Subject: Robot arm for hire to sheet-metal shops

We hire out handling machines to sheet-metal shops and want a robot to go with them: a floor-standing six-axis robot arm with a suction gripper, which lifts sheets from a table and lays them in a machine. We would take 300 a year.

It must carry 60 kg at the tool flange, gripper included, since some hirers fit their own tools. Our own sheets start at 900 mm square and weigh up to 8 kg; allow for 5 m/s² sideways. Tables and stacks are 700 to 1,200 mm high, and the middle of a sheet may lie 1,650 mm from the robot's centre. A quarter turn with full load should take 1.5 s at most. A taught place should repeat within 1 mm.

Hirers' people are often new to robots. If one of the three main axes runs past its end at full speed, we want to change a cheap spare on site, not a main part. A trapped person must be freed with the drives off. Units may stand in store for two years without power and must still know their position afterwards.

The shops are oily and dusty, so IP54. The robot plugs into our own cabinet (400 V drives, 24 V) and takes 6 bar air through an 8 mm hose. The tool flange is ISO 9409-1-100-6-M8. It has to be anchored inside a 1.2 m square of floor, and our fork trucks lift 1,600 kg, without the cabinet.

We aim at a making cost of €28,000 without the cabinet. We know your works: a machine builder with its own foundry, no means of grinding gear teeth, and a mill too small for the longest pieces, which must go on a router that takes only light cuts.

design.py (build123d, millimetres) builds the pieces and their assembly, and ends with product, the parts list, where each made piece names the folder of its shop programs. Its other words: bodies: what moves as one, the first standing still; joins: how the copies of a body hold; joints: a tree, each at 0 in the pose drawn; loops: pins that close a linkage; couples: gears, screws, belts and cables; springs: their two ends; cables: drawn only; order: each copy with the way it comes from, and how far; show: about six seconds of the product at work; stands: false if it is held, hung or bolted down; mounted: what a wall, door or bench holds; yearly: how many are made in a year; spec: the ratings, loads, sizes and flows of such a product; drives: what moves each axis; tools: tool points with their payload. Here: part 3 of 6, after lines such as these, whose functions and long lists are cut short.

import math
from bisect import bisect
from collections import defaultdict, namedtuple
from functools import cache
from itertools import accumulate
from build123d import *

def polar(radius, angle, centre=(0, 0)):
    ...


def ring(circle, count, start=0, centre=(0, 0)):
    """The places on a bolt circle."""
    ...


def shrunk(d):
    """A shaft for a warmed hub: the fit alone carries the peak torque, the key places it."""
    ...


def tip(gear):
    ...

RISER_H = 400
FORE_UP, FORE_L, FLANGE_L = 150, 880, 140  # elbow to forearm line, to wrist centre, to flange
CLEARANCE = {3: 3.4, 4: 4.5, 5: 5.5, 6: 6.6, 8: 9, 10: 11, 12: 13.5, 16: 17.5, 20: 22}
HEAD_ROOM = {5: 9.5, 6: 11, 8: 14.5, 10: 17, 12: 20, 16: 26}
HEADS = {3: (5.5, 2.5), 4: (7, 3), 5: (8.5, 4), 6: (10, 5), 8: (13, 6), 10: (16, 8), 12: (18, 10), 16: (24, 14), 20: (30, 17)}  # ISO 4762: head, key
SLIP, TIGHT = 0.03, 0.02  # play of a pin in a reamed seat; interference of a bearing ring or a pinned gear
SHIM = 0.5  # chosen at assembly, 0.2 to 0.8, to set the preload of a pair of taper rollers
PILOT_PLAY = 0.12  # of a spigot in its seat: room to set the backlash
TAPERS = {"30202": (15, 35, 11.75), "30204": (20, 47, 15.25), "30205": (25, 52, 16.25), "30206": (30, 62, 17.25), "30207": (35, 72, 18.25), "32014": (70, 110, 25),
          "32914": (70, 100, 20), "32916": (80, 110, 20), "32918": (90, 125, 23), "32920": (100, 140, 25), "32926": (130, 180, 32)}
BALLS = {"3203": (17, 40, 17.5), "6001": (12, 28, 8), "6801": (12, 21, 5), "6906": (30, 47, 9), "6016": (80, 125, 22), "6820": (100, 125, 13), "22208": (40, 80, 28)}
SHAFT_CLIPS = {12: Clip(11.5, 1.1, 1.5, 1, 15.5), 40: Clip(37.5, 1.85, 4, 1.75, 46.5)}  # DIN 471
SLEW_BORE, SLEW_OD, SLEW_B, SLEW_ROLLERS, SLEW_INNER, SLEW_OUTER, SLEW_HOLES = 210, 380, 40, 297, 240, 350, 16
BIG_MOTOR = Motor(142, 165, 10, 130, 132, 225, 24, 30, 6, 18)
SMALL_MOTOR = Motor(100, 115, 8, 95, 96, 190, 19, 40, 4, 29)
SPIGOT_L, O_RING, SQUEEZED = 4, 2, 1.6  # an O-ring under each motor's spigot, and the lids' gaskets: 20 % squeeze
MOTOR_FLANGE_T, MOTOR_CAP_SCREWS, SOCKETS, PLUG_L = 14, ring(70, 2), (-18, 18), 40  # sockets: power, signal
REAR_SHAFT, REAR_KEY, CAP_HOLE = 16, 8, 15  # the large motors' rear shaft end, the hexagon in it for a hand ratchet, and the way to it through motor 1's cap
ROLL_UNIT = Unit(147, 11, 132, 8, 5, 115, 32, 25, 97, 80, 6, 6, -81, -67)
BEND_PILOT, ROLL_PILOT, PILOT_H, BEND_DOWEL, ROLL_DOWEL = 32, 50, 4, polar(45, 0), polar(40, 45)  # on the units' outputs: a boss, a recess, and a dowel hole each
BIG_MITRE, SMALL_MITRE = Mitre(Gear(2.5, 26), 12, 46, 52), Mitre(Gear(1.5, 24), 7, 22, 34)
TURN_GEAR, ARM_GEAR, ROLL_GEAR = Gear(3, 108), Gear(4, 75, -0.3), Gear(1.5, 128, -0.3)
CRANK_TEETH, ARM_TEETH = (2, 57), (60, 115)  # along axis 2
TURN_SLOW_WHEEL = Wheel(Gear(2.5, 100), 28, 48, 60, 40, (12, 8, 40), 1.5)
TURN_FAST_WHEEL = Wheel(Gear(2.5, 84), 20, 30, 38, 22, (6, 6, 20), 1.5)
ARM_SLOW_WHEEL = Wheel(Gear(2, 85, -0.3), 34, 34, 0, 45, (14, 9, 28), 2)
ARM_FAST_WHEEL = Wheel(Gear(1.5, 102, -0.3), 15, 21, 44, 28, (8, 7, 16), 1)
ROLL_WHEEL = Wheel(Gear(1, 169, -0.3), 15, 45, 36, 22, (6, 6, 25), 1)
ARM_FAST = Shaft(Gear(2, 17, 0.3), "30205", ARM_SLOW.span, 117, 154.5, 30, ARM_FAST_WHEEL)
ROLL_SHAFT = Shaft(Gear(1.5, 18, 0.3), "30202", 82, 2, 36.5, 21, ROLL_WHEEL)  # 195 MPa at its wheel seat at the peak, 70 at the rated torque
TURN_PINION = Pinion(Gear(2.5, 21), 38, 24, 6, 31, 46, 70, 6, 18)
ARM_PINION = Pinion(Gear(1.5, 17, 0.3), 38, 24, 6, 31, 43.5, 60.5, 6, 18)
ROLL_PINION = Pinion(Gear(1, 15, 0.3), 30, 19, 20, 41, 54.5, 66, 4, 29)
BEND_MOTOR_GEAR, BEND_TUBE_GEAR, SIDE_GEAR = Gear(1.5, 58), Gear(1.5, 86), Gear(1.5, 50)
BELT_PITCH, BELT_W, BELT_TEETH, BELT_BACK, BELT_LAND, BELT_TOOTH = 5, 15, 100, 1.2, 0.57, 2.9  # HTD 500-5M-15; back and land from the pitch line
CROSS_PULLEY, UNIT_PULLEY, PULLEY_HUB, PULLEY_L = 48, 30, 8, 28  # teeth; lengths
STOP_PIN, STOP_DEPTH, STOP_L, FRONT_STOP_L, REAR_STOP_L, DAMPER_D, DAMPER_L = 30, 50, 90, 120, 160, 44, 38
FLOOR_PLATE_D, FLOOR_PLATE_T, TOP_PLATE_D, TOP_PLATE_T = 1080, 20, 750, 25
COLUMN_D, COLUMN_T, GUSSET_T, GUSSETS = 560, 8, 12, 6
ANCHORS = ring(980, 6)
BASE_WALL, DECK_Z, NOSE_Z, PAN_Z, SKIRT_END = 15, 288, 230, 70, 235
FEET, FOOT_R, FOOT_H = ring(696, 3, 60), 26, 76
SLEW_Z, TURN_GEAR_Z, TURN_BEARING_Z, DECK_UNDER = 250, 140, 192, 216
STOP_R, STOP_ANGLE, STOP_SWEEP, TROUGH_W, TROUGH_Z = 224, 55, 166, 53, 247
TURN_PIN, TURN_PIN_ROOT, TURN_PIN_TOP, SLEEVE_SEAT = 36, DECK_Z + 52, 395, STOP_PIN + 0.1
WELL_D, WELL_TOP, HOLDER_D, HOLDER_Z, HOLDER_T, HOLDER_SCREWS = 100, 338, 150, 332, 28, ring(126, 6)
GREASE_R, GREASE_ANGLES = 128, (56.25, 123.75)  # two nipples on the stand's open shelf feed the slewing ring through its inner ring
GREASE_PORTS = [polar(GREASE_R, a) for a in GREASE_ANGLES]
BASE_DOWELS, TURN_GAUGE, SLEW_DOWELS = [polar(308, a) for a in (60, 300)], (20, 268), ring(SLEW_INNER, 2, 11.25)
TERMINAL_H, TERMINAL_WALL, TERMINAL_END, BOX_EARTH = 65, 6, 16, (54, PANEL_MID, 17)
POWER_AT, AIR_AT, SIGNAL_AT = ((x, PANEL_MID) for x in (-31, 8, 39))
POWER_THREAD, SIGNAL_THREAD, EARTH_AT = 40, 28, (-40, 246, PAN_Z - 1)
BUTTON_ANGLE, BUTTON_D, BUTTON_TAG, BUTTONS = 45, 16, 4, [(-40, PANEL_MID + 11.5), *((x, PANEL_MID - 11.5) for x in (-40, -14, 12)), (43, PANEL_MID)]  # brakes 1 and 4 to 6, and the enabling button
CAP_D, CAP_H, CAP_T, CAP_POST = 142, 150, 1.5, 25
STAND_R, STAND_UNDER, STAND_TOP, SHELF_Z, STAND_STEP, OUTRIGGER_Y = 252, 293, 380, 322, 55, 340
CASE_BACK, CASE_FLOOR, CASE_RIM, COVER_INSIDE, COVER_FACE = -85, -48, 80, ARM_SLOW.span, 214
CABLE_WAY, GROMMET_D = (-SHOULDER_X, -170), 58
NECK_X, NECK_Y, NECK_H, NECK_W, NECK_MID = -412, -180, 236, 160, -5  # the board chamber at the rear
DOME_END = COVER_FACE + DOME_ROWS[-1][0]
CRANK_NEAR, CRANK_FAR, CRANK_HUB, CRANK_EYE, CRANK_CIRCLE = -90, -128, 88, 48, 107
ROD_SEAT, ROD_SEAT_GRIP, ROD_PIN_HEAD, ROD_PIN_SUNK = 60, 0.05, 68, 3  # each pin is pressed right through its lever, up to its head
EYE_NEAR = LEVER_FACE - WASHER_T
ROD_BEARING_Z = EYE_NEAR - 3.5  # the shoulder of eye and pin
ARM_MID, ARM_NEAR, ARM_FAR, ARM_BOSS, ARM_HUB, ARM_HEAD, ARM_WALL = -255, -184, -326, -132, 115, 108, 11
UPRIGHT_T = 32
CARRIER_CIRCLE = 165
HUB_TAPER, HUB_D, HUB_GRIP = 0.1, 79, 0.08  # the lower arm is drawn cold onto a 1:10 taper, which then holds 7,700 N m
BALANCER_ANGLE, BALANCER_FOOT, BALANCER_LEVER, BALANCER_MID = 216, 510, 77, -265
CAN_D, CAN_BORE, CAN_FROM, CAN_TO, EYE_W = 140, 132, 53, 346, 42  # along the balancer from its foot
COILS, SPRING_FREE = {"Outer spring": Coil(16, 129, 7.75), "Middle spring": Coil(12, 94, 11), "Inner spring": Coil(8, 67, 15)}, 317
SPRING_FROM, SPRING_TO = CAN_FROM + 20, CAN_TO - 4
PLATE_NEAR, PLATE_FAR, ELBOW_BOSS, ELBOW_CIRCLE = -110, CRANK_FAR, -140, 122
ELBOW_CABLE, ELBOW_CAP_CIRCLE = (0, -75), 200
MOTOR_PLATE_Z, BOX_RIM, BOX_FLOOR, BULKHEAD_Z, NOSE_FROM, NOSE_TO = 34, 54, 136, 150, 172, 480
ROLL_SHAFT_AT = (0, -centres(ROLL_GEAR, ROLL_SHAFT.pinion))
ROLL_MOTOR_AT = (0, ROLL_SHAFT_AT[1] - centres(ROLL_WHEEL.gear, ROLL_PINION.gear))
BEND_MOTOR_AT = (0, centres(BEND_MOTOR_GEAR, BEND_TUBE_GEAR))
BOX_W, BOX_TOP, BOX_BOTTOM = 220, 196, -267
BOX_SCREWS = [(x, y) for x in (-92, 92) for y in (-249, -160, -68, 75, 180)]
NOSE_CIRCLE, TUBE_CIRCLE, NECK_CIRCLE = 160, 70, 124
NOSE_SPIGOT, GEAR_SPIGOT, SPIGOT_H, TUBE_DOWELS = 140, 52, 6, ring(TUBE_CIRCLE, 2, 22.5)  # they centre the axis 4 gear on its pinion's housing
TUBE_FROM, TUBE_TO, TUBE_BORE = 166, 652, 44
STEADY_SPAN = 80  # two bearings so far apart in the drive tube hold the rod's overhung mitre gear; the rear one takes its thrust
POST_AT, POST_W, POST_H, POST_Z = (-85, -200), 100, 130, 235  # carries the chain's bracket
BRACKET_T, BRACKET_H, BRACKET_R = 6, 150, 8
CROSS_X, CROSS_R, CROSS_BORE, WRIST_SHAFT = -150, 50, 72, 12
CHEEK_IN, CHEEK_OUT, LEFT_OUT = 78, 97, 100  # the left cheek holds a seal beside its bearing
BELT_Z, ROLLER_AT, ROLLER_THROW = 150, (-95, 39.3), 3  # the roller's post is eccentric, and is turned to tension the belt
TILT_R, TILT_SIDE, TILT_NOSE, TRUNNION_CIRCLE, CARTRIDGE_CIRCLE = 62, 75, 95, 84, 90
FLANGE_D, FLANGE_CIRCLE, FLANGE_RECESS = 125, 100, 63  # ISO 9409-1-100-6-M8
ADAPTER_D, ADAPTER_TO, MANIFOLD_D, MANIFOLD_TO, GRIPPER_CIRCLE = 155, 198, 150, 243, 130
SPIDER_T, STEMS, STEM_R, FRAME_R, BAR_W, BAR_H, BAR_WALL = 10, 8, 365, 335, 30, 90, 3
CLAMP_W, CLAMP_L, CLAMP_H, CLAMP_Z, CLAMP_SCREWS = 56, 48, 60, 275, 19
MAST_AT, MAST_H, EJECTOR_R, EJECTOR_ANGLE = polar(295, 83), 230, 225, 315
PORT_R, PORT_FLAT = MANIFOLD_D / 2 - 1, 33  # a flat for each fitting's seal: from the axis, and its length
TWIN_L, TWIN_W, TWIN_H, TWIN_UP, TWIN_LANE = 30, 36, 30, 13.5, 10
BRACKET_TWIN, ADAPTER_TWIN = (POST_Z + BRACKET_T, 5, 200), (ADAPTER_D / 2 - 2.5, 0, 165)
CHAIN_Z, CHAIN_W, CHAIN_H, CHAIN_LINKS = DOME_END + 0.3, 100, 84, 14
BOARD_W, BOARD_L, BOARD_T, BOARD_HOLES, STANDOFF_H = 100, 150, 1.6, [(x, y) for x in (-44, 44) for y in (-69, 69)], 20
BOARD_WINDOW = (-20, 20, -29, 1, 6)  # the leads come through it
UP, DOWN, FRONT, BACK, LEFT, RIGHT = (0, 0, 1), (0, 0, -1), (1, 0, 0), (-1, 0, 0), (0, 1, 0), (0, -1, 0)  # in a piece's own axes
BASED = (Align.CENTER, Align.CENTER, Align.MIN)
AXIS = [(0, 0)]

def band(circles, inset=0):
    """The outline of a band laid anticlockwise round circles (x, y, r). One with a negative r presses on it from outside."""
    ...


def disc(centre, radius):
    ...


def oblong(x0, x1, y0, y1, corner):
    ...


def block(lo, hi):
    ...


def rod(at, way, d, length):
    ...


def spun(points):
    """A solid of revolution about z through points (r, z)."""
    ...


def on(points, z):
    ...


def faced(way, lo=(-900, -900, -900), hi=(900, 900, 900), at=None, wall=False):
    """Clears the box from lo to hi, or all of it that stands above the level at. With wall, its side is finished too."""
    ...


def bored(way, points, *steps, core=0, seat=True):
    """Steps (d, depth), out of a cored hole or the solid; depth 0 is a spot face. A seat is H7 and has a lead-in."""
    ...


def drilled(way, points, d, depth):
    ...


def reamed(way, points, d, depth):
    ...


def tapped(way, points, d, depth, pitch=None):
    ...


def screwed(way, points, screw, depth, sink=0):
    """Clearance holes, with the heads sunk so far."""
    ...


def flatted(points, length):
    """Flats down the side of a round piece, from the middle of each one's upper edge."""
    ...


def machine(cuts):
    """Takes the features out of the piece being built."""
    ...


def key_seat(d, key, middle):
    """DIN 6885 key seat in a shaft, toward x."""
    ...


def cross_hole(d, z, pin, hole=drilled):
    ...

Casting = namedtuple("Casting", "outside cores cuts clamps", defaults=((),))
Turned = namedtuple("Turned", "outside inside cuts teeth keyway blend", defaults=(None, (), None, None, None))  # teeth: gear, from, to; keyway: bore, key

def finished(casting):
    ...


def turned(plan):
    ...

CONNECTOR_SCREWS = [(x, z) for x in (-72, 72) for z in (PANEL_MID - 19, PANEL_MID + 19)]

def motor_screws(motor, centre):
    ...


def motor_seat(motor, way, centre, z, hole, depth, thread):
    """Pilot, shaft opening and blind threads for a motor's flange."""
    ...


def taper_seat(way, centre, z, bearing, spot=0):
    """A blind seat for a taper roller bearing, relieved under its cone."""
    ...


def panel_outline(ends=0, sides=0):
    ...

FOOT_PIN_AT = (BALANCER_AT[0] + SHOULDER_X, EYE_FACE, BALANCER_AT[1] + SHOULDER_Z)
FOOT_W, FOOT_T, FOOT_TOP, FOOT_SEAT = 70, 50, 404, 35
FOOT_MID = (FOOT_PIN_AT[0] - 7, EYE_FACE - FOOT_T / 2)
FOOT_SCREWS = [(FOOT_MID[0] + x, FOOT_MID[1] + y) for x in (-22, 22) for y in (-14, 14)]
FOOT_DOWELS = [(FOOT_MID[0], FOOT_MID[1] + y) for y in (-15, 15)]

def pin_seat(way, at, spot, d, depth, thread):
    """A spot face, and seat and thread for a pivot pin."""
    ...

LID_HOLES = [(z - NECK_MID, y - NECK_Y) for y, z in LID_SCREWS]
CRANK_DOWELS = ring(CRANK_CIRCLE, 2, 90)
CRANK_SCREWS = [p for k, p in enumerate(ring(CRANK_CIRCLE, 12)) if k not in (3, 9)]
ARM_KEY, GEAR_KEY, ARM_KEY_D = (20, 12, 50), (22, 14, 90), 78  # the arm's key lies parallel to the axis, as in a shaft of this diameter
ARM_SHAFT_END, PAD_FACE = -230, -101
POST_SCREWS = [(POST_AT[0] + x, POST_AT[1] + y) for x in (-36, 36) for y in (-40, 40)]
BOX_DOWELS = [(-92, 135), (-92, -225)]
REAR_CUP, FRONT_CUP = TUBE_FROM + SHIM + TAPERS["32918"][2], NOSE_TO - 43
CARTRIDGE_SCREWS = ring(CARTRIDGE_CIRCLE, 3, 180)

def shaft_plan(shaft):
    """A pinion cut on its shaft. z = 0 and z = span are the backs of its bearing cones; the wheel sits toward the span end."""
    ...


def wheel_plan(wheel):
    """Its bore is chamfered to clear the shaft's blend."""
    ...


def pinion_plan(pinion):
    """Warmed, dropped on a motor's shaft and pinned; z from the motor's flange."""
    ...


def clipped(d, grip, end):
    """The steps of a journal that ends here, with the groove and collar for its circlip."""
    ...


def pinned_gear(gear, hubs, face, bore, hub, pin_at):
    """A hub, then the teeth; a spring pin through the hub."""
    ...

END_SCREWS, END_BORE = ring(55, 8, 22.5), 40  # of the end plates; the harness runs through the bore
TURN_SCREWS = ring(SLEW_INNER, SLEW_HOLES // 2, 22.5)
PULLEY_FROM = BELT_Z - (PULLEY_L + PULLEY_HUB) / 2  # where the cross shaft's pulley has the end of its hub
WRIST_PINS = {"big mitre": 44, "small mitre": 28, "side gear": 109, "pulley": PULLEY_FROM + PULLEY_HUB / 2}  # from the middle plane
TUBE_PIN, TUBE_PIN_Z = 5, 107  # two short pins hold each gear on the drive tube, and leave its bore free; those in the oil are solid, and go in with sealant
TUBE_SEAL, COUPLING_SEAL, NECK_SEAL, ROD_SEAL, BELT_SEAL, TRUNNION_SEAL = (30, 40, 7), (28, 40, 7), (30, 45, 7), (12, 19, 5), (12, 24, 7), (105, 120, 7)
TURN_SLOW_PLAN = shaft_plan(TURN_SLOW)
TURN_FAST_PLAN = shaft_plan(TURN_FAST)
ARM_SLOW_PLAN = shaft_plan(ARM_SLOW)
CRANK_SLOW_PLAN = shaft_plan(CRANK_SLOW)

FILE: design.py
ARM_FAST_PLAN = shaft_plan(ARM_FAST)
ROLL_SHAFT_PLAN = shaft_plan(ROLL_SHAFT)
TURN_SLOW_WHEEL_PLAN = wheel_plan(TURN_SLOW_WHEEL)
TURN_FAST_WHEEL_PLAN = wheel_plan(TURN_FAST_WHEEL)
ARM_SLOW_WHEEL_PLAN = wheel_plan(ARM_SLOW_WHEEL)
ARM_FAST_WHEEL_PLAN = wheel_plan(ARM_FAST_WHEEL)
ROLL_WHEEL_PLAN = wheel_plan(ROLL_WHEEL)
TURN_PINION_PLAN = pinion_plan(TURN_PINION)
ARM_PINION_PLAN = pinion_plan(ARM_PINION)
ROLL_PINION_PLAN = pinion_plan(ROLL_PINION)
TURN_GEAR_PLAN = Turned((TURN_GEAR_Z, (tip(TURN_GEAR), 185), (280, SLEW_Z), (SLEW_BORE, SLEW_Z + 8)), (TURN_GEAR_Z, (90, 165), (190, SLEW_Z + 8)),
                        [bored(DOWN, on(TURN_SCREWS, TURN_GEAR_Z), (HEAD_ROOM[12], 60), seat=False), drilled(UP, on(TURN_SCREWS, SLEW_Z), CLEARANCE[12], 51)], (TURN_GEAR, TURN_GEAR_Z, 185))
INNER_CUP = CRANK_TEETH[1] - 23  # the arm shaft's bearing, in the crank gear
CRANK_GEAR_PLAN = Turned((CRANK_NEAR - 4, (130 + TIGHT, -1), (146, CRANK_TEETH[0]), (tip(ARM_GEAR), CRANK_TEETH[1])), (CRANK_NEAR - 4, (84, INNER_CUP - 14), (100, INNER_CUP), (110, CRANK_TEETH[1])),
                         [tapped(DOWN, on(CRANK_SCREWS, CRANK_NEAR - 4), 12, 28), reamed(DOWN, on(CRANK_DOWELS, CRANK_NEAR - 4), 12, 18)], (ARM_GEAR, *CRANK_TEETH))
ARM_GEAR_PLAN = Turned((ARM_TEETH[0], (tip(ARM_GEAR), ARM_TEETH[1]), (130, COVER_INSIDE - SHIM)), (ARM_TEETH[0], (85, COVER_INSIDE - SHIM)), (), (ARM_GEAR, *ARM_TEETH), (85, GEAR_KEY))
ARM_KEY_Z, GEAR_KEY_Z = -168, 118
ARM_SHAFT_PLAN = Turned((ARM_SHAFT_END, (HUB_D - HUB_TAPER * (ARM_BOSS - ARM_SHAFT_END), ARM_BOSS, HUB_D), (HUB_D, INNER_CUP - 24), (80 + TIGHT, INNER_CUP + 20), (94, ARM_TEETH[0]), (shrunk(85), COVER_INSIDE - SHIM),
                         (70 + TIGHT, COVER_INSIDE + 19), (55, COVER_FACE - 2)), (ARM_SHAFT_END, (END_BORE, COVER_FACE - 2)),
                        [tapped(DOWN, on(END_SCREWS, ARM_SHAFT_END), 8, 18), key_seat(ARM_KEY_D, ARM_KEY, ARM_KEY_Z), key_seat(85, GEAR_KEY, GEAR_KEY_Z)])
ROLL_GEAR_PLAN = Turned((102, (tip(ROLL_GEAR), 132), (106, TUBE_FROM), (GEAR_SPIGOT - SLIP, TUBE_FROM + SPIGOT_H - 1)), (102, (47 - TIGHT, 132), (TUBE_SEAL[1], TUBE_FROM + SPIGOT_H - 1)),
                        [screwed(DOWN, on(ring(TUBE_CIRCLE, 8), 102), 8, 65, 34), reamed(UP, on(TUBE_DOWELS, TUBE_FROM), 8, 11)], (ROLL_GEAR, 102, 132))
TUBE_GEAR_PLAN = Turned((70, (tip(BEND_TUBE_GEAR), 82), (44, 120), (35, 123)), (70, (COUPLING_SEAL[1], 78), (32, 94), (30 - TIGHT, 123)), [cross_hole(44, TUBE_PIN_Z, TUBE_PIN, reamed)], (BEND_TUBE_GEAR, 70, 82))
MOTOR_GEAR_PLAN = pinned_gear(BEND_MOTOR_GEAR, (21, (32, 36)), 12, SMALL_MOTOR.shaft, 32, SMALL_MOTOR.pin_at)
SIDE_GEAR_PLAN = pinned_gear(SIDE_GEAR, (103, (16.5, 105), (24, 113)), 10, WRIST_SHAFT, 24, WRIST_PINS["side gear"])
IDLER_PLAN = Turned((113, (tip(SIDE_GEAR), 123)), (113, (25, 114), (28 - TIGHT, 123)), (), (SIDE_GEAR, 113, 123))
COUPLING_KEY = (4, 4, 14)
COUPLING_PLAN = Turned((48, (28, 92)), (48, (SMALL_MOTOR.shaft - TIGHT, 75), (WRIST_SHAFT, 92)), [cross_hole(28, MOTOR_PLATE_Z + SMALL_MOTOR.pin_at, 4)], None, (WRIST_SHAFT, COUPLING_KEY))

# ================================================================ other turned pieces
STANDPIPE_PLAN = Turned((PAN_Z - 22, (shrunk(70), PAN_Z), (68, 280)), (PAN_Z - 22, (GROMMET_D, 280)))
TURN_PIN_PLAN = Turned((TROUGH_Z + 6, (SLEEVE_SEAT, TROUGH_Z + 6 + DAMPER_L), (SLEEVE_SEAT, TURN_PIN_ROOT - 36, TURN_PIN + TIGHT), (TURN_PIN + TIGHT, TURN_PIN_TOP)), None,
                       [tapped(UP, on(AXIS, TURN_PIN_TOP), 12, 29)])

STOP_HOLDER_PLAN = Turned((HOLDER_Z, (HOLDER_D - 2 * SLIP, HOLDER_Z + HOLDER_T), (80, TURN_PIN_TOP + 10)), (HOLDER_Z, (60, TURN_PIN_ROOT), (TURN_PIN, TURN_PIN_TOP), (0, TURN_PIN_TOP + 10)),
                          [screwed(UP, on(HOLDER_SCREWS, HOLDER_Z + HOLDER_T), 12, HOLDER_T + 1), screwed(UP, on(AXIS, TURN_PIN_TOP + 10), 12, 11)])  # a screw through its top keeps the pin in, and drives a bent one out
SEAL_RING_PLAN = Turned((CRANK_NEAR, (150, -73)), (CRANK_NEAR, (130 + 2 * SLIP, -73)))  # its length is matched to set the crank's bearings
END_PLATE_PLAN = Turned((0, (86, 10)), (0, (END_BORE, 10)), [screwed(UP, on(END_SCREWS, 10), 8, 11)])
CARRIER_FACE = -OUTRIGGER_Y - UPRIGHT_T
CARRIER_PLAN = Turned((CARRIER_FACE - 16, (190, CARRIER_FACE), (126, ARM_FAR - 4), (92, ARM_FAR + 2), (80, ARM_FAR + 26)), (CARRIER_FACE - 16, (0, CARRIER_FACE - 6), (56, ARM_FAR + 26)),
                      [drilled(DOWN, on(ring(CARRIER_CIRCLE, 6), CARRIER_FACE - 16), 12, 17)])  # wide holes: it is aligned, then clamped
ELBOW_END = ARM_FAR - SHIM  # the end plate seats on the pin, and the shim under it sets the bearings
ELBOW_PIN_PLAN = Turned((ELBOW_END, (70 + TIGHT, ARM_NEAR - 14), (90, ELBOW_BOSS - 20), (150, ELBOW_BOSS), (80 - PILOT_PLAY, ELBOW_BOSS + 5)), (ELBOW_END, (END_BORE, ELBOW_BOSS + 5)),
                        [screwed(UP, on(ring(ELBOW_CIRCLE, 8, 22.5), ELBOW_BOSS), 12, 21), tapped(DOWN, on(END_SCREWS, ELBOW_END), 8, 18)])
ELBOW_CAP_PLAN = Turned((ARM_FAR - 66, (186, ARM_FAR - 54, 2 * ARM_HEAD - 2), (2 * ARM_HEAD - 2, ARM_FAR)), (ARM_FAR - 66, (0, ARM_FAR - 58), (184, ARM_FAR)),
                        [screwed(DOWN, on(ring(ELBOW_CAP_CIRCLE, 4, 45), ARM_FAR - 62), 6, 63, 38)])
ROD_JOURNAL, _, ROD_BEARING_W = BALLS["22208"]
ROD_PIN_NECK = ROD_BEARING_Z - CRANK_NEAR + ROD_PIN_SUNK  # z = 0 at the bearing's shoulder, where 64 kN bend it by 145 MPa
ROD_PIN_PLAN = Turned((ROD_PIN_NECK - ROD_PIN_SUNK, (ROD_PIN_HEAD, ROD_PIN_NECK), (ROD_SEAT + ROD_SEAT_GRIP, ROD_BEARING_Z - EYE_NEAR + 1), (47, 0), *clipped(ROD_JOURNAL, TIGHT, ROD_BEARING_W)),
                      blend=((ROD_JOURNAL + TIGHT) / 2, 0, 1))
FOOT_PIN_L = EYE_W + 8
FOOT_PIN_PLAN = Turned((-FOOT_SEAT, (25 - SLIP, EYE_W + 1), (38, FOOT_PIN_L)), (-FOOT_SEAT, (CLEARANCE[12], FOOT_PIN_L)))
CHAIN_PIN_PLAN = Turned((0, (30, CHAIN_W + 0.6), (44, CHAIN_W + 8)), (0, (CLEARANCE[12], CHAIN_W - 2), (HEAD_ROOM[12], CHAIN_W + 8)))
PULL_FROM, PISTON_SCREW, ROD_REACH = 150, 96, BALANCER_FOOT - BALANCER_LEVER


def eye_cuts(z):
    """Two flats and a seat for a bush, across a round end."""
    return [faced(FRONT, (0, -60, z - 38), (0, 60, z + 38), EYE_W / 2), bored(FRONT, [(EYE_W / 2, 0, z)], (30, EYE_W + 1)), faced(BACK, (0, -60, z - 38), (0, 60, z + 38), -EYE_W / 2)]


# Two screws in the foot push the piston out to fit or free the balancer; at work the holes vent the can.
CAN_FOOT_PLAN = Turned((-26, (40, -18, 54), (54, 40), (CAN_D, CAN_FROM), (CAN_BORE - 0.4, CAN_FROM + 4)), None, [*eye_cuts(0), tapped(DOWN, on(ring(96, 2, 90), 40), 10, 21)])
CAN_HEAD_PLAN = Turned((CAN_TO - 4, (CAN_BORE - 0.4, CAN_TO), (CAN_D, CAN_TO + 12)), (CAN_TO - 4, (32, CAN_TO + 12)))
PISTON_PLAN = Turned((CAN_FROM + 6, (CAN_BORE - 0.5, SPRING_FROM), (50, PULL_FROM + 12)), (CAN_FROM + 6, (HEAD_ROOM[12], PISTON_SCREW), (CLEARANCE[12], PULL_FROM), (28.1, PULL_FROM + 12)))
PULL_ROD_PLAN = Turned((PULL_FROM, (28, ROD_REACH - 50), (28, ROD_REACH - 24, 54), (54, ROD_REACH + 10), (54, ROD_REACH + 22, 38)), None,
                       [*eye_cuts(ROD_REACH), tapped(DOWN, on(AXIS, PULL_FROM), 12, 26)])
FOREARM_PLAN = Turned((TUBE_FROM, (90 + TIGHT, REAR_CUP + 3), (98, FRONT_CUP), (100 + TIGHT, FRONT_CUP + 25), (110, NOSE_TO + 25), (110, TUBE_TO - 50, 98), (98, TUBE_TO - 14), (140, TUBE_TO), (76 - PILOT_PLAY, TUBE_TO + 5)),
                      (TUBE_FROM, (GEAR_SPIGOT, TUBE_FROM + SPIGOT_H), (TUBE_BORE, TUBE_TO - 12), (NECK_SEAL[1], TUBE_TO - 4), (47 - TIGHT, TUBE_TO + 5)),
                      [tapped(DOWN, on(ring(TUBE_CIRCLE, 8), TUBE_FROM), 8, 18), reamed(DOWN, on(TUBE_DOWELS, TUBE_FROM), 8, 10), screwed(UP, on(ring(NECK_CIRCLE, 8, 22.5), TUBE_TO), 8, 15)])
CARTRIDGE_T = 6  # of its flange
CARTRIDGE_PLAN = Turned((BIG_MITRE.back, (CROSS_BORE - PILOT_PLAY, LEFT_OUT), (104, LEFT_OUT + CARTRIDGE_T)), (BIG_MITRE.back, (28 - TIGHT, 60), (24, 95), (28 - TIGHT, LEFT_OUT + CARTRIDGE_T)),
                        [screwed(UP, on(CARTRIDGE_SCREWS, LEFT_OUT + CARTRIDGE_T), 5, CARTRIDGE_T + 1)])
LONG_NOSE = PULLEY_FROM - SHIM  # the right cartridge carries its outer bearing close under the pulley
LONG_CARTRIDGE_PLAN = Turned((BIG_MITRE.back, (CROSS_BORE - PILOT_PLAY, CHEEK_OUT), (104, CHEEK_OUT + CARTRIDGE_T), (40, LONG_NOSE)), (BIG_MITRE.back, (28 - TIGHT, 60), (BELT_SEAL[1], LONG_NOSE - 8), (28 - TIGHT, LONG_NOSE)),
                             [screwed(UP, on(CARTRIDGE_SCREWS, CHEEK_OUT + CARTRIDGE_T), 5, CARTRIDGE_T + 1)])
ROLLER_Z, ROLLER_TOP = BELT_Z - 9, BELT_Z - 9 + BALLS["3203"][2]
ROLLER_WASHER, ROLLER_BOLT_L = (6.4, 18, 1.6), 75  # ISO 7093 M6: it laps the roller's inner ring, under a head that clears the cover
ROLLER_POST_PLAN = Turned((CHEEK_OUT, (22, ROLLER_Z), (17 + TIGHT / 2, ROLLER_TOP)), None,
                          [screwed(UP, [(ROLLER_THROW, 0, ROLLER_TOP)], 6, ROLLER_TOP - CHEEK_OUT + 1), drilled(BACK, [(-11, 0, 125)], 5, 6)])  # a tommy bar turns it
SPACER_PLAN = Turned((SMALL_MITRE.back, (16.5, BIG_MITRE.back)), (SMALL_MITRE.back, (12.1, BIG_MITRE.back)))
SLEEVE_END = FORE_L + CROSS_X - BIG_MITRE.back
THRUST_SLEEVE_PLAN = Turned((TUBE_TO + 5, (35, SLEEVE_END)), (TUBE_TO + 5, (30.1, SLEEVE_END)))  # takes both mitre gears' thrust to the forearm's bearing; its length is matched to set their mesh
TRUNNION_PLAN = Turned((SMALL_MITRE.back, (70 - PILOT_PLAY, TILT_SIDE), (TRUNNION_SEAL[0], LEFT_OUT - 13), (100, LEFT_OUT), (40, 103)), (SMALL_MITRE.back, (28 - TIGHT, 42), (24, 95), (28 - TIGHT, 103)),
                       [screwed(UP, on(ring(TRUNNION_CIRCLE, 4, 45), LEFT_OUT), 6, 26, 10)])
IDLER_PIN_PLAN = Turned((CHEEK_IN + 1, (10 + TIGHT, LEFT_OUT), (16.5, 114), *clipped(WRIST_SHAFT, TIGHT / 2, 122)))
UNIT_FACE = TILT_NOSE + ROLL_UNIT.out_z
FLANGE_SCREWS, FLANGE_BOLTS, FLANGE_DOWEL = ring(ROLL_UNIT.out_circle, ROLL_UNIT.out_screws, 15), ring(FLANGE_CIRCLE, 6, 30), [(FLANGE_CIRCLE / 2, 0)]
TOOL_FLANGE_PLAN = Turned((UNIT_FACE - PILOT_H, (ROLL_PILOT - SLIP, UNIT_FACE), (FLANGE_D, FLANGE_L)), (UNIT_FACE - PILOT_H, (40, FLANGE_L - 8), (FLANGE_RECESS, FLANGE_L)),
                          [screwed(UP, on(FLANGE_SCREWS, FLANGE_L), 6, 21, 7), tapped(UP, on(FLANGE_BOLTS, FLANGE_L), 8, 23), reamed(UP, on(FLANGE_DOWEL, FLANGE_L), 8, 11), reamed(DOWN, on([ROLL_DOWEL], UNIT_FACE), 8, 11)])
GRIPPER_SCREWS = ring(GRIPPER_CIRCLE, 4, 22.5)
ADAPTER_PLAN = Turned((FLANGE_L - 6, (FLANGE_RECESS - SLIP, FLANGE_L), (ADAPTER_D, ADAPTER_TO)), (FLANGE_L - 6, (40, ADAPTER_TO)),
                      [screwed(UP, on(FLANGE_BOLTS, ADAPTER_TO), 8, 59, 38), tapped(UP, on(GRIPPER_SCREWS, ADAPTER_TO), 8, 20), reamed(DOWN, on(FLANGE_DOWEL, FLANGE_L), 8, 11),
                       flatted(on([ADAPTER_TWIN], ADAPTER_TO), ADAPTER_TO - ADAPTER_TWIN[2] + TWIN_L / 2), tapped(FRONT, [ADAPTER_TWIN], 6, 12)])
PORT_Z, STEM_ANGLES = (ADAPTER_TO + MANIFOLD_TO) / 2, [360 * k / STEMS for k in range(STEMS)]
MANIFOLD_PLAN = Turned((ADAPTER_TO, (MANIFOLD_D, MANIFOLD_TO)), None, [screwed(UP, on(GRIPPER_SCREWS, MANIFOLD_TO), 8, 46), tapped(UP, on(AXIS, MANIFOLD_TO), 10, 12, 1), drilled(UP, on(AXIS, MANIFOLD_TO), 9, 28),
                       flatted(on(ring(2 * PORT_R, STEMS), MANIFOLD_TO), PORT_FLAT),
                       *(cut for a in STEM_ANGLES for way, at in [((*polar(1, a), 0), [(*polar(PORT_R, a), PORT_Z)])] for cut in (drilled(way, at, 9, PORT_R - 4), tapped(way, at, 10, 12, 1)))])


@cache
def make_turn_slow():
    return turned(TURN_SLOW_PLAN)


@cache
def make_turn_fast():
    return turned(TURN_FAST_PLAN)


@cache
def make_arm_slow():
    return turned(ARM_SLOW_PLAN)


@cache
def make_crank_slow():
    return turned(CRANK_SLOW_PLAN)


@cache
def make_arm_fast():
    return turned(ARM_FAST_PLAN)


@cache
def make_roll_shaft():
    return turned(ROLL_SHAFT_PLAN)


@cache
def make_turn_slow_wheel():
    return turned(TURN_SLOW_WHEEL_PLAN)


@cache
def make_turn_fast_wheel():
    return turned(TURN_FAST_WHEEL_PLAN)


@cache
def make_arm_slow_wheel():
    return turned(ARM_SLOW_WHEEL_PLAN)


@cache
def make_arm_fast_wheel():
    return turned(ARM_FAST_WHEEL_PLAN)


@cache
def make_roll_wheel():
    return turned(ROLL_WHEEL_PLAN)


@cache
def make_turn_pinion():
    return turned(TURN_PINION_PLAN)


@cache
def make_arm_pinion():
    return turned(ARM_PINION_PLAN)


@cache
def make_roll_pinion():
    return turned(ROLL_PINION_PLAN)


@cache
def make_turn_gear():
    return turned(TURN_GEAR_PLAN)


@cache
def make_crank_gear():
    return turned(CRANK_GEAR_PLAN)


@cache
def make_arm_gear():
    return turned(ARM_GEAR_PLAN)


@cache
def make_arm_shaft():
    return turned(ARM_SHAFT_PLAN)


@cache
def make_roll_gear():
    return turned(ROLL_GEAR_PLAN)


@cache
def make_tube_gear():
    return turned(TUBE_GEAR_PLAN)


@cache
def make_motor_gear():
    return turned(MOTOR_GEAR_PLAN)


@cache
def make_side_gear():
    return turned(SIDE_GEAR_PLAN)


@cache
def make_idler():
    return turned(IDLER_PLAN)


@cache
def make_coupling():
    return turned(COUPLING_PLAN)


@cache
def make_standpipe():
    return turned(STANDPIPE_PLAN)


@cache
def make_turn_pin():
    return turned(TURN_PIN_PLAN)


@cache
def make_stop_holder():
    return turned(STOP_HOLDER_PLAN)


@cache
def make_seal_ring():
    return turned(SEAL_RING_PLAN)


@cache
def make_end_plate():
    return turned(END_PLATE_PLAN)


@cache
def make_carrier():
    return turned(CARRIER_PLAN)


@cache
def make_elbow_pin():
    return turned(ELBOW_PIN_PLAN)


@cache
def make_elbow_cap():
    return turned(ELBOW_CAP_PLAN)


@cache
def make_rod_pin():
    return turned(ROD_PIN_PLAN)


@cache
def make_foot_pin():
    return turned(FOOT_PIN_PLAN)


@cache
def make_chain_pin():
    return turned(CHAIN_PIN_PLAN)


@cache
def make_can_foot():
    return turned(CAN_FOOT_PLAN)


@cache
def make_can_head():
    return turned(CAN_HEAD_PLAN)


@cache
def make_piston():
    return turned(PISTON_PLAN)


@cache
def make_pull_rod():
    return turned(PULL_ROD_PLAN)


@cache
def make_forearm():
    return turned(FOREARM_PLAN)


@cache
def make_cartridge():
    return turned(CARTRIDGE_PLAN)


@cache
def make_long_cartridge():
    return turned(LONG_CARTRIDGE_PLAN)


@cache
def make_roller_post():
    return turned(ROLLER_POST_PLAN)


@cache
def make_thrust_sleeve():
    return turned(THRUST_SLEEVE_PLAN)


@cache
def make_spacer():
    return turned(SPACER_PLAN)


@cache
def make_trunnion():
    return turned(TRUNNION_PLAN)


@cache
def make_idler_pin():
    return turned(IDLER_PIN_PLAN)


@cache
def make_tool_flange():
    return turned(TOOL_FLANGE_PLAN)


@cache
def make_adapter():
    return turned(ADAPTER_PLAN)


@cache
def make_manifold():
    return turned(MANIFOLD_PLAN)


# ================================================================ sheet, tube and bar
def flat(outline, thickness, holes=()):
    """A laser-cut plate: outline less holes (d, places)."""
    with BuildPart() as plate:
        extrude(outline, thickness, dir=UP)
        for d, points in holes:
            with Locations(*on(points, thickness)):
                Hole(d / 2)
    return plate.part


def riser_top_blank():
    return flat(disc((0, 0), TOP_PLATE_D / 2), TOP_PLATE_T, [(COLUMN_D - 60, AXIS)])


RISER_TOP_CUTS = [tapped(UP, on(FEET, TOP_PLATE_T), 20, TOP_PLATE_T + 5), reamed(UP, on(BASE_DOWELS, TOP_PLATE_T), 16, TOP_PLATE_T + 2)]
COLUMN_H = RISER_H - FLOOR_PLATE_T - TOP_PLATE_T


@cache
def make_riser_floor():
    return flat(disc((0, 0), FLOOR_PLATE_D / 2), FLOOR_PLATE_T, [(COLUMN_D - 60, AXIS), (26, ANCHORS)])


@cache
def make_riser_top():
    with BuildPart() as plate:
        add(riser_top_blank())
        machine(RISER_TOP_CUTS)
    return plate.part


def tube(d, wall, z0, z1, cuts=()):
    with BuildPart() as length:
        with BuildSketch(Plane.XY.offset(z0)):
            Circle(d / 2)
            if wall:
                Circle(d / 2 - wall, mode=Mode.SUBTRACT)
        extrude(amount=z1 - z0)
        machine(cuts)
    return length.part


@cache
def make_riser_column():
    return tube(COLUMN_D, COLUMN_T, 0, COLUMN_H)


@cache
def make_gusset():
    with BuildSketch() as outline:
        Polygon((COLUMN_D / 2, 0), (FLOOR_PLATE_D / 2 - 10, 0), (FLOOR_PLATE_D / 2 - 10, 25), (TOP_PLATE_D / 2 - 5, COLUMN_H), (COLUMN_D / 2, COLUMN_H), align=None)
    return flat(outline.face(), GUSSET_T)


FOOT_CUTS = [*pin_seat(LEFT, FOOT_PIN_AT, 0, 25, FOOT_SEAT, FOOT_T - FOOT_SEAT + 4), tapped(DOWN, on(FOOT_SCREWS, SHELF_Z), 12, 24), reamed(DOWN, on(FOOT_DOWELS, SHELF_Z), 10, 16)]


@cache
def make_foot_bracket():
    with BuildPart() as bracket:
        with BuildSketch(Plane.XY.offset(SHELF_Z)):
            with Locations(FOOT_MID):
                Rectangle(FOOT_W, FOOT_T)
        extrude(amount=FOOT_TOP - SHELF_Z)
        machine(FOOT_CUTS)
    return bracket.part


def panel(*holes):
    return flat(panel_outline(), 3, [*holes, (CLEARANCE[6], CONNECTOR_SCREWS)])


@cache
def make_box_gasket():
    return flat((panel_outline() - panel_outline(TERMINAL_END, TERMINAL_WALL)).face(), O_RING, [(CLEARANCE[6], CONNECTOR_SCREWS)])


@cache
def make_connector_plate():
    return panel((POWER_THREAD + 0.5, [POWER_AT]), (SIGNAL_THREAD + 0.5, [SIGNAL_AT]), (16.5, [AIR_AT]))


@cache
def make_button_plate():
    return panel((BUTTON_D + 0.2, BUTTONS))


CAP_CORNER, CAP_PORT_D, CAP_PORT_Z = 14, 25, CAP_POST + 37
CAP_PORTS = [((*polar(1, a), 0), (*polar(CAP_D / 2, a), CAP_PORT_Z)) for a in SOCKETS]  # way and place


@cache
def make_motor_cap():
    """Spun; z from the inside of its crown toward the rim."""
    with BuildPart() as cap:
        with Locations((0, 0, -CAP_T)):
            Cylinder(CAP_D / 2, CAP_H + CAP_T, align=BASED)
        fillet(cap.edges().sort_by(Axis.Z)[0], CAP_CORNER + CAP_T)
        offset(amount=-CAP_T, openings=cap.faces().sort_by(Axis.Z)[-1])
        with Locations(*MOTOR_CAP_SCREWS):
            Hole(CLEARANCE[5] / 2, 5)
        machine([drilled(DOWN, on(AXIS, -CAP_T), CAP_HOLE, 5), *(drilled(way, [at], CAP_PORT_D, 5) for way, at in CAP_PORTS)])
    return cap.part


@cache
def make_can():
    return tube(CAN_D, (CAN_D - CAN_BORE) / 2, CAN_FROM, CAN_TO)


def coil_spring(name):
    return tube(COILS[name].outer, COILS[name].wire, 0, SPRING_TO - SPRING_FROM)


@cache
def make_outer_spring():
    return coil_spring("Outer spring")


@cache
def make_middle_spring():
    return coil_spring("Middle spring")


@cache
def make_inner_spring():
    return coil_spring("Inner spring")


@cache
def make_lid_gasket():
    with BuildSketch() as outline:
        RectangleRounded(NECK_W, NECK_H, 44)
        RectangleRounded(116, 178, 14, mode=Mode.SUBTRACT)
    return flat(outline.face(), O_RING, [(CLEARANCE[6], LID_HOLES)])


WRIST_MOTORS = [ROLL_MOTOR_AT, BEND_MOTOR_AT, (0, 0)]
MOTOR_PLATE_CUTS = [*(cut for at in WRIST_MOTORS for cut in motor_seat(SMALL_MOTOR, DOWN, at, MOTOR_PLATE_Z, 36, 21, 13)), screwed(DOWN, on(BOX_SCREWS, MOTOR_PLATE_Z), 8, 21),
                    reamed(DOWN, on(BOX_DOWELS, MOTOR_PLATE_Z), 8, 22), taper_seat(UP, ROLL_SHAFT_AT, BOX_RIM, ROLL_SHAFT.bearing)]


def motor_plate_blank():
    with BuildPart() as plate:
        extrude(Pos(0, 0, MOTOR_PLATE_Z) * oblong(1 - BOX_W / 2, BOX_W / 2 - 1, BOX_BOTTOM, BOX_TOP, 14), BOX_RIM - MOTOR_PLATE_Z, dir=UP)
    return plate.part


@cache
def make_motor_plate():
    return finished(Casting(motor_plate_blank(), [], MOTOR_PLATE_CUTS))


CROSS_AT = FORE_L + CROSS_X  # where the cross shafts meet the forearm's line
DRIVE_TUBE_END = CROSS_AT - 38
Bar = namedtuple("Bar", "d wall z0 z1 cuts")
STEADY_Z = CROSS_AT - BIG_MITRE.back - BALLS["6801"][2]
REAR_STEADY_Z = STEADY_Z - STEADY_SPAN
DRIVE_TUBE = Bar(30, 5.5, 94, DRIVE_TUBE_END, [reamed(UP, on(AXIS, DRIVE_TUBE_END), 21 - TIGHT / 2, DRIVE_TUBE_END - REAR_STEADY_Z),
                                               cross_hole(30, TUBE_PIN_Z, TUBE_PIN, reamed), cross_hole(30, CROSS_AT - WRIST_PINS["big mitre"], TUBE_PIN)])
DRIVE_ROD = Bar(WRIST_SHAFT, 0, 76, CROSS_AT - 15, [key_seat(WRIST_SHAFT, COUPLING_KEY, 85), cross_hole(WRIST_SHAFT, CROSS_AT - WRIST_PINS["small mitre"], 4)])
LONG_SPACER = Bar(15, 1.5, BALLS["6801"][2], STEADY_SPAN, [drilled(UP, on(AXIS, STEADY_SPAN), WRIST_SHAFT + 0.2, STEADY_SPAN)])  # between the inner rings of the rod's bearings
RIGHT_SHAFT = Bar(WRIST_SHAFT, 0, 27, PULLEY_FROM + PULLEY_L, [cross_hole(WRIST_SHAFT, WRIST_PINS[k], 4) for k in ("big mitre", "pulley")])
LEFT_SHAFT = Bar(WRIST_SHAFT, 0, 15, 123, [cross_hole(WRIST_SHAFT, WRIST_PINS[k], 4) for k in ("small mitre", "side gear")])
MAST = Bar(12, 0, 0, MAST_H, [tapped(DOWN, on(AXIS, 0), 6, 14)])


@cache
def make_mast():
    return tube(*MAST)


@cache
def make_drive_tube():
    return tube(*DRIVE_TUBE)


@cache
def make_drive_rod():
    return tube(*DRIVE_ROD)


@cache
def make_long_spacer():
    return tube(*LONG_SPACER)


@cache
def make_right_cross_shaft():
    return tube(*RIGHT_SHAFT)


@cache
def make_left_cross_shaft():
    return tube(*LEFT_SHAFT)


BRACKET_LOW, BRACKET_FROM, BRACKET_END = POST_AT[1] + FORE_UP - POST_H / 2, 35, -55
BRACKET_HOLES = [(POST_Z + BRACKET_T, y + FORE_UP, -x) for x, y in POST_SCREWS]


@cache
def make_chain_bracket():
    """An angle from the post out to the chain's plane, and back to the elbow axis."""
    x, z = POST_Z + BRACKET_T, DOME_END
    with BuildPart() as bracket:
        with BuildSketch(Plane.XZ.offset(-BRACKET_LOW)) as side:
            Polygon((POST_Z, BRACKET_FROM), (x, BRACKET_FROM), (x, z), (BRACKET_END, z), (BRACKET_END, z - BRACKET_T), (POST_Z, z - BRACKET_T), align=None)
            fillet(side.vertices().sort_by_distance((x, z, 0))[0], BRACKET_R + BRACKET_T)
            fillet(side.vertices().sort_by_distance((POST_Z, z - BRACKET_T, 0))[0], BRACKET_R)
        extrude(amount=BRACKET_H, dir=LEFT)
        machine([screwed(FRONT, BRACKET_HOLES, 8, BRACKET_T + 1), screwed(UP, on(AXIS, z), 12, BRACKET_T + 1), tapped(FRONT, [BRACKET_TWIN], 6, BRACKET_T + 2)])
    return bracket.part


EJECTOR_SCREWS = [polar(EJECTOR_R + x, EJECTOR_ANGLE) for x in (-45, 45)]
HALF_SIDE = math.tan(math.pi / STEMS)
SPIDER_CUTS = [screwed(UP, on([MAST_AT, *EJECTOR_SCREWS], SPIDER_T), 6, SPIDER_T + 1)]


def spider_blank():
    with BuildSketch() as outline:
        RegularPolygon(FRAME_R, STEMS, major_radius=False, rotation=180 / STEMS)
        with BuildSketch(mode=Mode.PRIVATE) as window:
            Polygon(polar(125, 22.5), (285, 32), polar(285 / math.cos(math.pi / STEMS), 22.5), polar(math.hypot(285, 32), 45 - math.degrees(math.atan2(32, 285))), align=None)
            fillet(window.vertices(), 12)
        with PolarLocations(0, STEMS):
            add(window.sketch, mode=Mode.SUBTRACT)
    return flat(outline.face(), SPIDER_T, [(30, AXIS), (CLEARANCE[8], GRIPPER_SCREWS)])


@cache
def make_spider():
    return finished(Casting(spider_blank(), [], SPIDER_CUTS))


BAR_Z = MANIFOLD_TO + SPIDER_T
CLAMP_HOLES = [(y, CLAMP_Z + CLAMP_H / 2) for y in (-CLAMP_SCREWS, CLAMP_SCREWS)]
BAR_CUTS = [screwed(FRONT, [(FRAME_R, y, z) for y, z in CLAMP_HOLES], 6, BAR_WALL + 1),
            drilled(BACK, [(FRAME_R - BAR_W, y, z) for y, z in CLAMP_HOLES], 18, BAR_WALL + 1)]  # a socket reaches the nuts inside


@cache
def make_frame_bar():
    """One side of the octagon, on x."""
    with BuildPart() as bar:
        with BuildSketch(Plane.XZ):
            with Locations((FRAME_R - BAR_W / 2, BAR_Z + BAR_H / 2)):
                Rectangle(BAR_W, BAR_H)
                Rectangle(BAR_W - 2 * BAR_WALL, BAR_H - 2 * BAR_WALL, mode=Mode.SUBTRACT)
        extrude(amount=FRAME_R, both=True)
        with BuildSketch():
            Polygon((0, 0), (2 * FRAME_R, -2 * FRAME_R * HALF_SIDE), (2 * FRAME_R, 2 * FRAME_R * HALF_SIDE), align=None)
        extrude(amount=BAR_Z + 2 * BAR_H, mode=Mode.INTERSECT)
        machine(BAR_CUTS)
    return bar.part


CLAMP_CUTS = [tapped(UP, [(STEM_R, 0, CLAMP_Z + CLAMP_H)], 20, CLAMP_H + 3, 1.5), screwed(FRONT, [(FRAME_R + CLAMP_L, y, z) for y, z in CLAMP_HOLES], 6, CLAMP_L + 1)]


@cache
def make_stem_clamp():
    return finished(Casting(block((FRAME_R, -CLAMP_W / 2, CLAMP_Z), (FRAME_R + CLAMP_L, CLAMP_W / 2, CLAMP_Z + CLAMP_H)), [], CLAMP_CUTS))


@cache
def make_board():
    with BuildSketch() as outline:
        Rectangle(BOARD_W, BOARD_L)
        add(oblong(*BOARD_WINDOW), mode=Mode.SUBTRACT)
    return flat(outline.face(), BOARD_T, [(3.2, BOARD_HOLES)])


# ================================================================ bought pieces
def socket(key, z, depth):
    """Sinks a hexagon into the piece being built."""
    extrude(Pos(0, 0, z) * Face(Wire.make_polygon(ring(key / math.cos(math.pi / 6), 6))), depth, dir=DOWN, mode=Mode.SUBTRACT)


@cache
def make_screw(d, length):
    head, key = HEADS[d]
    with BuildPart() as screw:
        add(spun([(0, -length), (d / 2 - 0.6, -length), (d / 2, 0.6 - length), (d / 2, 0), (head / 2, 0), (head / 2, 0.9 * d), (head / 2 - 0.09 * d, d), (0, d)]))
        socket(key, d, 0.55 * d)
    return screw.part

@cache
def make_bolt(d, length, flats, head):
    with BuildPart() as bolt:
        with BuildSketch():
            RegularPolygon(flats / 2, 6, major_radius=False)
        extrude(amount=head)
        add(spun([(0, -length), (d / 2 - 0.6, -length), (d / 2, 0.6 - length), (d / 2, 0), (0, 0)]))
    return bolt.part


@cache
def make_nut(d, flats, height):
    with BuildPart() as nut:
        with BuildSketch():
            RegularPolygon(flats / 2, 6, major_radius=False)
            Circle(d / 2, mode=Mode.SUBTRACT)
        extrude(amount=height)
    return nut.part


@cache
def make_dowel(d, length):
    return spun([(0, 0), (d / 2 - 1, 0), (d / 2, 1), (d / 2, length - 1), (d / 2 - 1, length), (0, length)])


@cache
def make_ring(bore, od, width):
    """Bushes, sleeves and spring pins."""
    return tube(od, (od - bore) / 2, 0, width)


@cache
def make_key(width, height, length):
    with BuildPart() as key:
        with BuildSketch():
            SlotOverall(length, width)
        extrude(amount=height)
        chamfer(key.faces().sort_by(Axis.Z)[0].edges() + key.faces().sort_by(Axis.Z)[-1].edges(), 0.2 if width <= 4 else 0.3 if width <= 8 else 0.5 if width <= 18 else 0.7)
    return key.part


@cache
def make_oil_plug(d):
    with BuildPart() as plug:
        add(spun([(0, -12), (d / 2, -12), (d / 2, 0), (d / 2 + 2.5, 0), (d / 2 + 2.5, 3), (0, 3)]))
        socket(d / 2, 3, 7)
    return plug.part


@cache
def make_breather():
    with BuildPart() as breather:
        add([make_nut(11, 17, 4), rod((0, 0, -8), UP, 12, 11.5)])
        add(rod((0, 0, -8), UP, 7, 9), mode=Mode.SUBTRACT)
    return breather.part


@cache
def make_grease_nipple():
    with BuildPart() as nipple:
        add([make_nut(2, 9, 3), spun([(1, -5.5), (4, -5.5), (4, 3), (2.4, 5.5), (3.25, 7), (3.25, 8), (2.2, 10), (1, 10)])])
    return nipple.part


@cache
def make_standoff(d, flats, height, stud):
    with BuildPart() as post:
        with BuildSketch():
            RegularPolygon(flats / 2, 6, major_radius=False)
        extrude(amount=height)
        add(rod((0, 0, 0), DOWN, d, stud))
        add(rod((0, 0, height), DOWN, d, 2.5 * d), mode=Mode.SUBTRACT)
    return post.part


@cache
def make_flush_plug():
    with BuildPart() as plug:
        add(spun([(0, -10), (7.4, -10), (8, -9.4), (8, 0), (0, 0)]))
        socket(8, 0, 5)
    return plug.part


@cache
def make_cap_plug():
    """z = 0 under its lip."""
    r = CAP_HOLE / 2 + 0.05
    return spun([(0, -6), (r - 1, -6), (r, -4.5), (r, 0), (r + 3, 0), (r + 3, 2), (0, 2)])


@cache
def make_push_button():
    r = BUTTON_D / 2
    with BuildPart() as button:
        add(spun([(0, -26), (r - 1, -26), (r - 1, -15), (r, -15), (r, 0), (r + 1, 0), (r + 1, 1.2), (r + 0.2, 2), (r - 1.8, 2), (r - 1.8, 1), (r - 2, 1), (r - 2, 2.3), (0, 2.3)]))
        add([block((x - 0.25, -1.4, -33), (x + 0.25, 1.4, -26)) for x in (-BUTTON_TAG, BUTTON_TAG)])
    return button.part


def pitch_radius(teeth):
    return teeth * BELT_PITCH / (2 * math.pi)


TOOTH_INSET = 2 * BELT_LAND  # of a tooth's centre, from the pitch line
BELT_WHEELS = [(CROSS_X, 0, pitch_radius(CROSS_PULLEY)), (0, 0, pitch_radius(UNIT_PULLEY)), (*ROLLER_AT, -BALLS["3203"][1] / 2 - BELT_BACK)]
RIGHT_PHASE, LEFT_PHASE = 180 / BIG_MITRE.gear.teeth, 180 / SMALL_MITRE.gear.teeth  # of the cross shafts


@cache
def belt_teeth():
    """Their centres; the first lies in a groove of the cross shaft's pulley."""
    line, inner = (band(BELT_WHEELS, inset).outer_wire() for inset in (0, TOOTH_INSET))
    start = line.param_at_point(polar(BELT_WHEELS[0][2], 180 + RIGHT_PHASE, BELT_WHEELS[0]))
    return [inner.closest_points(line.position_at((start + k / BELT_TEETH) % 1))[0] for k in range(BELT_TEETH)]


@cache
def make_belt():
    with BuildPart() as belt:
        with BuildSketch(Plane.XY.offset(BELT_Z - BELT_W / 2)):
            add(band(BELT_WHEELS, -BELT_BACK))
            add(band(BELT_WHEELS, BELT_LAND), mode=Mode.SUBTRACT)
            with Locations(*belt_teeth()):
                Circle(BELT_TOOTH / 2)
        extrude(amount=BELT_W)
    return belt.part


@cache
def make_pulley(teeth):
    """From the end of its hub; a groove on x."""
    r, flange = pitch_radius(teeth) - BELT_LAND, 1.5
    with BuildPart() as pulley:
        with BuildSketch(Plane.XY.offset(PULLEY_HUB + flange)):
            Circle(r)
            with PolarLocations(pitch_radius(teeth) - TOOTH_INSET + 1, teeth):
                SlotCenterToCenter(2, BELT_TOOTH + 0.3, mode=Mode.SUBTRACT)
        extrude(amount=PULLEY_L - PULLEY_HUB - 2 * flange)
        add([rod((0, 0, 0), UP, 28, PULLEY_HUB), *(rod((0, 0, z), UP, 2 * r + 5, flange) for z in (PULLEY_HUB, PULLEY_L - flange))])
        add(rod((0, 0, 0), UP, WRIST_SHAFT, PULLEY_L), mode=Mode.SUBTRACT)
        machine([cross_hole(28, PULLEY_HUB / 2, 4)])
    return pulley.part


@cache
def make_o_ring(bore):
    with BuildPart() as cord:
        Torus((bore + O_RING) / 2, O_RING / 2)
    return cord.part


@cache
def make_earth_lug():
    with BuildPart() as lug:
        add([make_ring(6.4, 12, 1), block((5.5, -2, 0), (9, 2, 1)), rod((7, 0, 3.2), FRONT, 6, 9)])
    return lug.part


@cache
def make_circlip():
    with BuildPart() as clip:
        add(tube(83.5, 6, 0, 2.5))
        add(block((0, -7, -1), (50, 7, 4)), mode=Mode.SUBTRACT)
    return clip.part


@cache
def make_shaft_clip(d):
    sizes = SHAFT_CLIPS[d]
    with BuildPart() as clip:
        add(make_ring(sizes.groove, sizes.outside, sizes.thickness))
        add(block((0, -d / 12, -1), (d, d / 12, 4)), mode=Mode.SUBTRACT)
    return clip.part


@cache
def make_seal(bore, od, width):
    """Its open side, toward z, faces the oil."""
    r, lip, t = od / 2, bore / 2, min((od - bore) / 14, 1)
    return spun([(lip + t, 0), (r, 0), (r, width), (r - 2 * t, width), (r - 2 * t, 2 * t), (lip + 3 * t, 2 * t), (lip + 3 * t, 0.8 * width), (lip + t, 0.8 * width), (lip, 0.7 * width), (lip, 0.55 * width), (lip + t, 0.4 * width)])


def taper_race(size, z):
    """Radius of the cup's raceway at z, and the rollers' diameter."""
    bore, od, _ = TAPERS[size]
    return od / 2 - 0.16 * (od - bore) + 0.24 * z * (od - bore) / (2.4 * TAPERS[size][2]), 0.19 * (od - bore)


@cache
def make_taper_cup(size):
    """Its back lies on z = 0, the cone's back on z = width."""
    _, od, width = TAPERS[size]
    return spun([(taper_race(size, 0)[0], 0), (od / 2 - 0.6, 0), (od / 2, 0.6), (od / 2, 0.8 * width), (taper_race(size, 0.8 * width)[0], 0.8 * width)])


@cache
def make_taper_cone(size):
    bore, od, width = TAPERS[size]
    low, high = 0.16 * width, 0.78 * width
    (r0, roller), (r1, _) = taper_race(size, low), taper_race(size, high)
    start, end = Vector(r0 - roller / 2 - 0.1, 0, low), Vector(r1 - roller / 2 - 0.1, 0, high)
    with BuildPart() as cone:
        add(spun([(bore / 2, 0.06 * width), (r0 - 0.8 * roller, 0.06 * width), (r1 - 0.8 * roller, high), (r1 - 0.6 * roller, high + 0.5), (r1 - 0.6 * roller, width), (bore / 2 + 0.6, width), (bore / 2, width - 0.6)]))
        with PolarLocations(0, min(int(2 * math.pi * start.X / roller / 1.25), 24)):
            add(rod(start, end - start, roller, (end - start).length))
    return cone.part


@cache
def make_outer_ring(size):
    """With its two seals."""
    bore, od, width = BALLS[size]
    lip = bore / 2 + 0.16 * (od - bore) + 0.3
    with BuildPart() as outer:
        add(spun([(lip, 0.3), (od / 2 - 0.16 * (od - bore), 0.3), (od / 2 - 0.16 * (od - bore), 0), (od / 2 - 0.4, 0), (od / 2, 0.4), (od / 2, width / 2), (lip, width / 2)]))
        mirror(about=Plane.XY.offset(width / 2))
        with Locations((0, 0, width / 2)):
            Torus((od + bore) / 4, 0.13 * (od - bore) + 0.1, mode=Mode.SUBTRACT)
    return outer.part


@cache
def make_inner_ring(size):
    """With the path of its balls or rollers."""
    bore, od, width = BALLS[size]
    edge = 1.1 if size == "22208" else 0.4
    with BuildPart() as inner:
        add(spun([(bore / 2 + edge, 0), (bore / 2 + 0.16 * (od - bore), 0), (bore / 2 + 0.16 * (od - bore), width), (bore / 2 + edge, width), (bore / 2, width - edge), (bore / 2, edge)]))
        with Locations((0, 0, width / 2)):
            Torus((od + bore) / 4, 0.13 * (od - bore))
    return inner.part


def roller_path(play):
    """What the crossed rollers sweep."""
    return spun(ring(22 + 2 * play, 4, 0, (SLEW_ROLLERS / 2, SLEW_B / 2)))


@cache
def make_slew_outer():
    with BuildPart() as outer:
        add(make_ring(SLEW_ROLLERS + 0.6, SLEW_OD, SLEW_B))
        with Locations(*on(ring(SLEW_OUTER, SLEW_HOLES, 11.25), SLEW_B)):
            CounterBoreHole(7, 10, 13)
        add([rod((0, 0, 0), UP, SLEW_ROLLERS + 8, 0.5), roller_path(0.05)], mode=Mode.SUBTRACT)
    return outer.part


@cache
def make_slew_inner():
    with BuildPart() as inner:
        add([make_ring(SLEW_BORE, SLEW_ROLLERS, SLEW_B), roller_path(0)])
        with Locations(*on(ring(SLEW_INNER, SLEW_HOLES), SLEW_B)):
            Hole(6)
        with Locations(*on(SLEW_DOWELS, SLEW_B)):
            Hole(5, 15)
        for at, angle in zip(on(GREASE_PORTS, SLEW_B / 2), GREASE_ANGLES):
            add([Pos(0, 0, -3) * rod(at, UP, 5, SLEW_B), rod(at, (*polar(1, angle), 0), 3, 40)], mode=Mode.SUBTRACT)
    return inner.part


def motor_socket(motor, angle):
    """Where a plug sits, z outward."""
    return Plane((*polar(0.36 * motor.body + 4, angle), motor.length - 37), z_dir=(*polar(1, angle), 0)).location


@cache
def make_plug():
    return spun([(9, 0), (11, 0), (11, 26), (8, 32), (8, PLUG_L), (0, PLUG_L), (0, 10), (9, 10)])


@cache
def make_bulkhead():
    return spun([(4, -24), (8, -24), (8, 0), (11, 0), (11, 6), (8, 6), (8, 20), (4, 20)])


@cache
def make_motor_case(motor):
    """Flange on z = 0, shaft toward -z; brake and resolver at the rear."""
    r, spigot, step = motor.body / 2, (motor.spigot - PILOT_PLAY) / 2, motor.length - 55
    with BuildPart() as case:
        with BuildSketch():
            RectangleRounded(motor.flange, motor.flange, 10)
            with Locations(*motor_screws(motor, (0, 0))):
                Circle(CLEARANCE[motor.screw] / 2, mode=Mode.SUBTRACT)
        extrude(amount=MOTOR_FLANGE_T)
        add(spun([(0, -SPIGOT_L), (spigot, -SPIGOT_L), (spigot, 1), (r, 1), (r, step - 45), (r - 1.5, step - 44), (r, step - 43), (r, step - 4), (r - 4, step), (0.72 * r, step), (0.72 * r, motor.length - 4), (0.72 * r - 4, motor.length), (0, motor.length)]))
        add([motor_socket(motor, angle) * rod((0, 0, -20), UP, 18, 30) for angle in SOCKETS])
        add([rod((0, 0, -SPIGOT_L), UP, motor.shaft + 0.2, 24), rod((0, 0, 20), UP, r + 1, step - 60)], mode=Mode.SUBTRACT)
        if motor == BIG_MOTOR:
            add([rod((0, 0, motor.length), DOWN, REAR_SHAFT + 0.2, 97), *(rod((*p, motor.length), DOWN, 5, 10) for p in MOTOR_CAP_SCREWS)], mode=Mode.SUBTRACT)
    return case.part


@cache
def make_motor_rotor(motor):
    with BuildPart() as rotor:
        add([rod((0, 0, -motor.shaft_length), UP, motor.shaft, motor.shaft_length + 21), rod((0, 0, 20.2), UP, motor.body / 2, motor.length - 115.4)])
        if motor == BIG_MOTOR:
            add(rod((0, 0, motor.length - 1), DOWN, REAR_SHAFT, 97))
            socket(REAR_KEY, motor.length - 1, 10)
        machine([cross_hole(motor.shaft, -motor.pin_at, motor.pin)])
    return rotor.part


def unit_screws(unit):
    return ring(unit.circle, unit.screws, 180 / unit.screws)
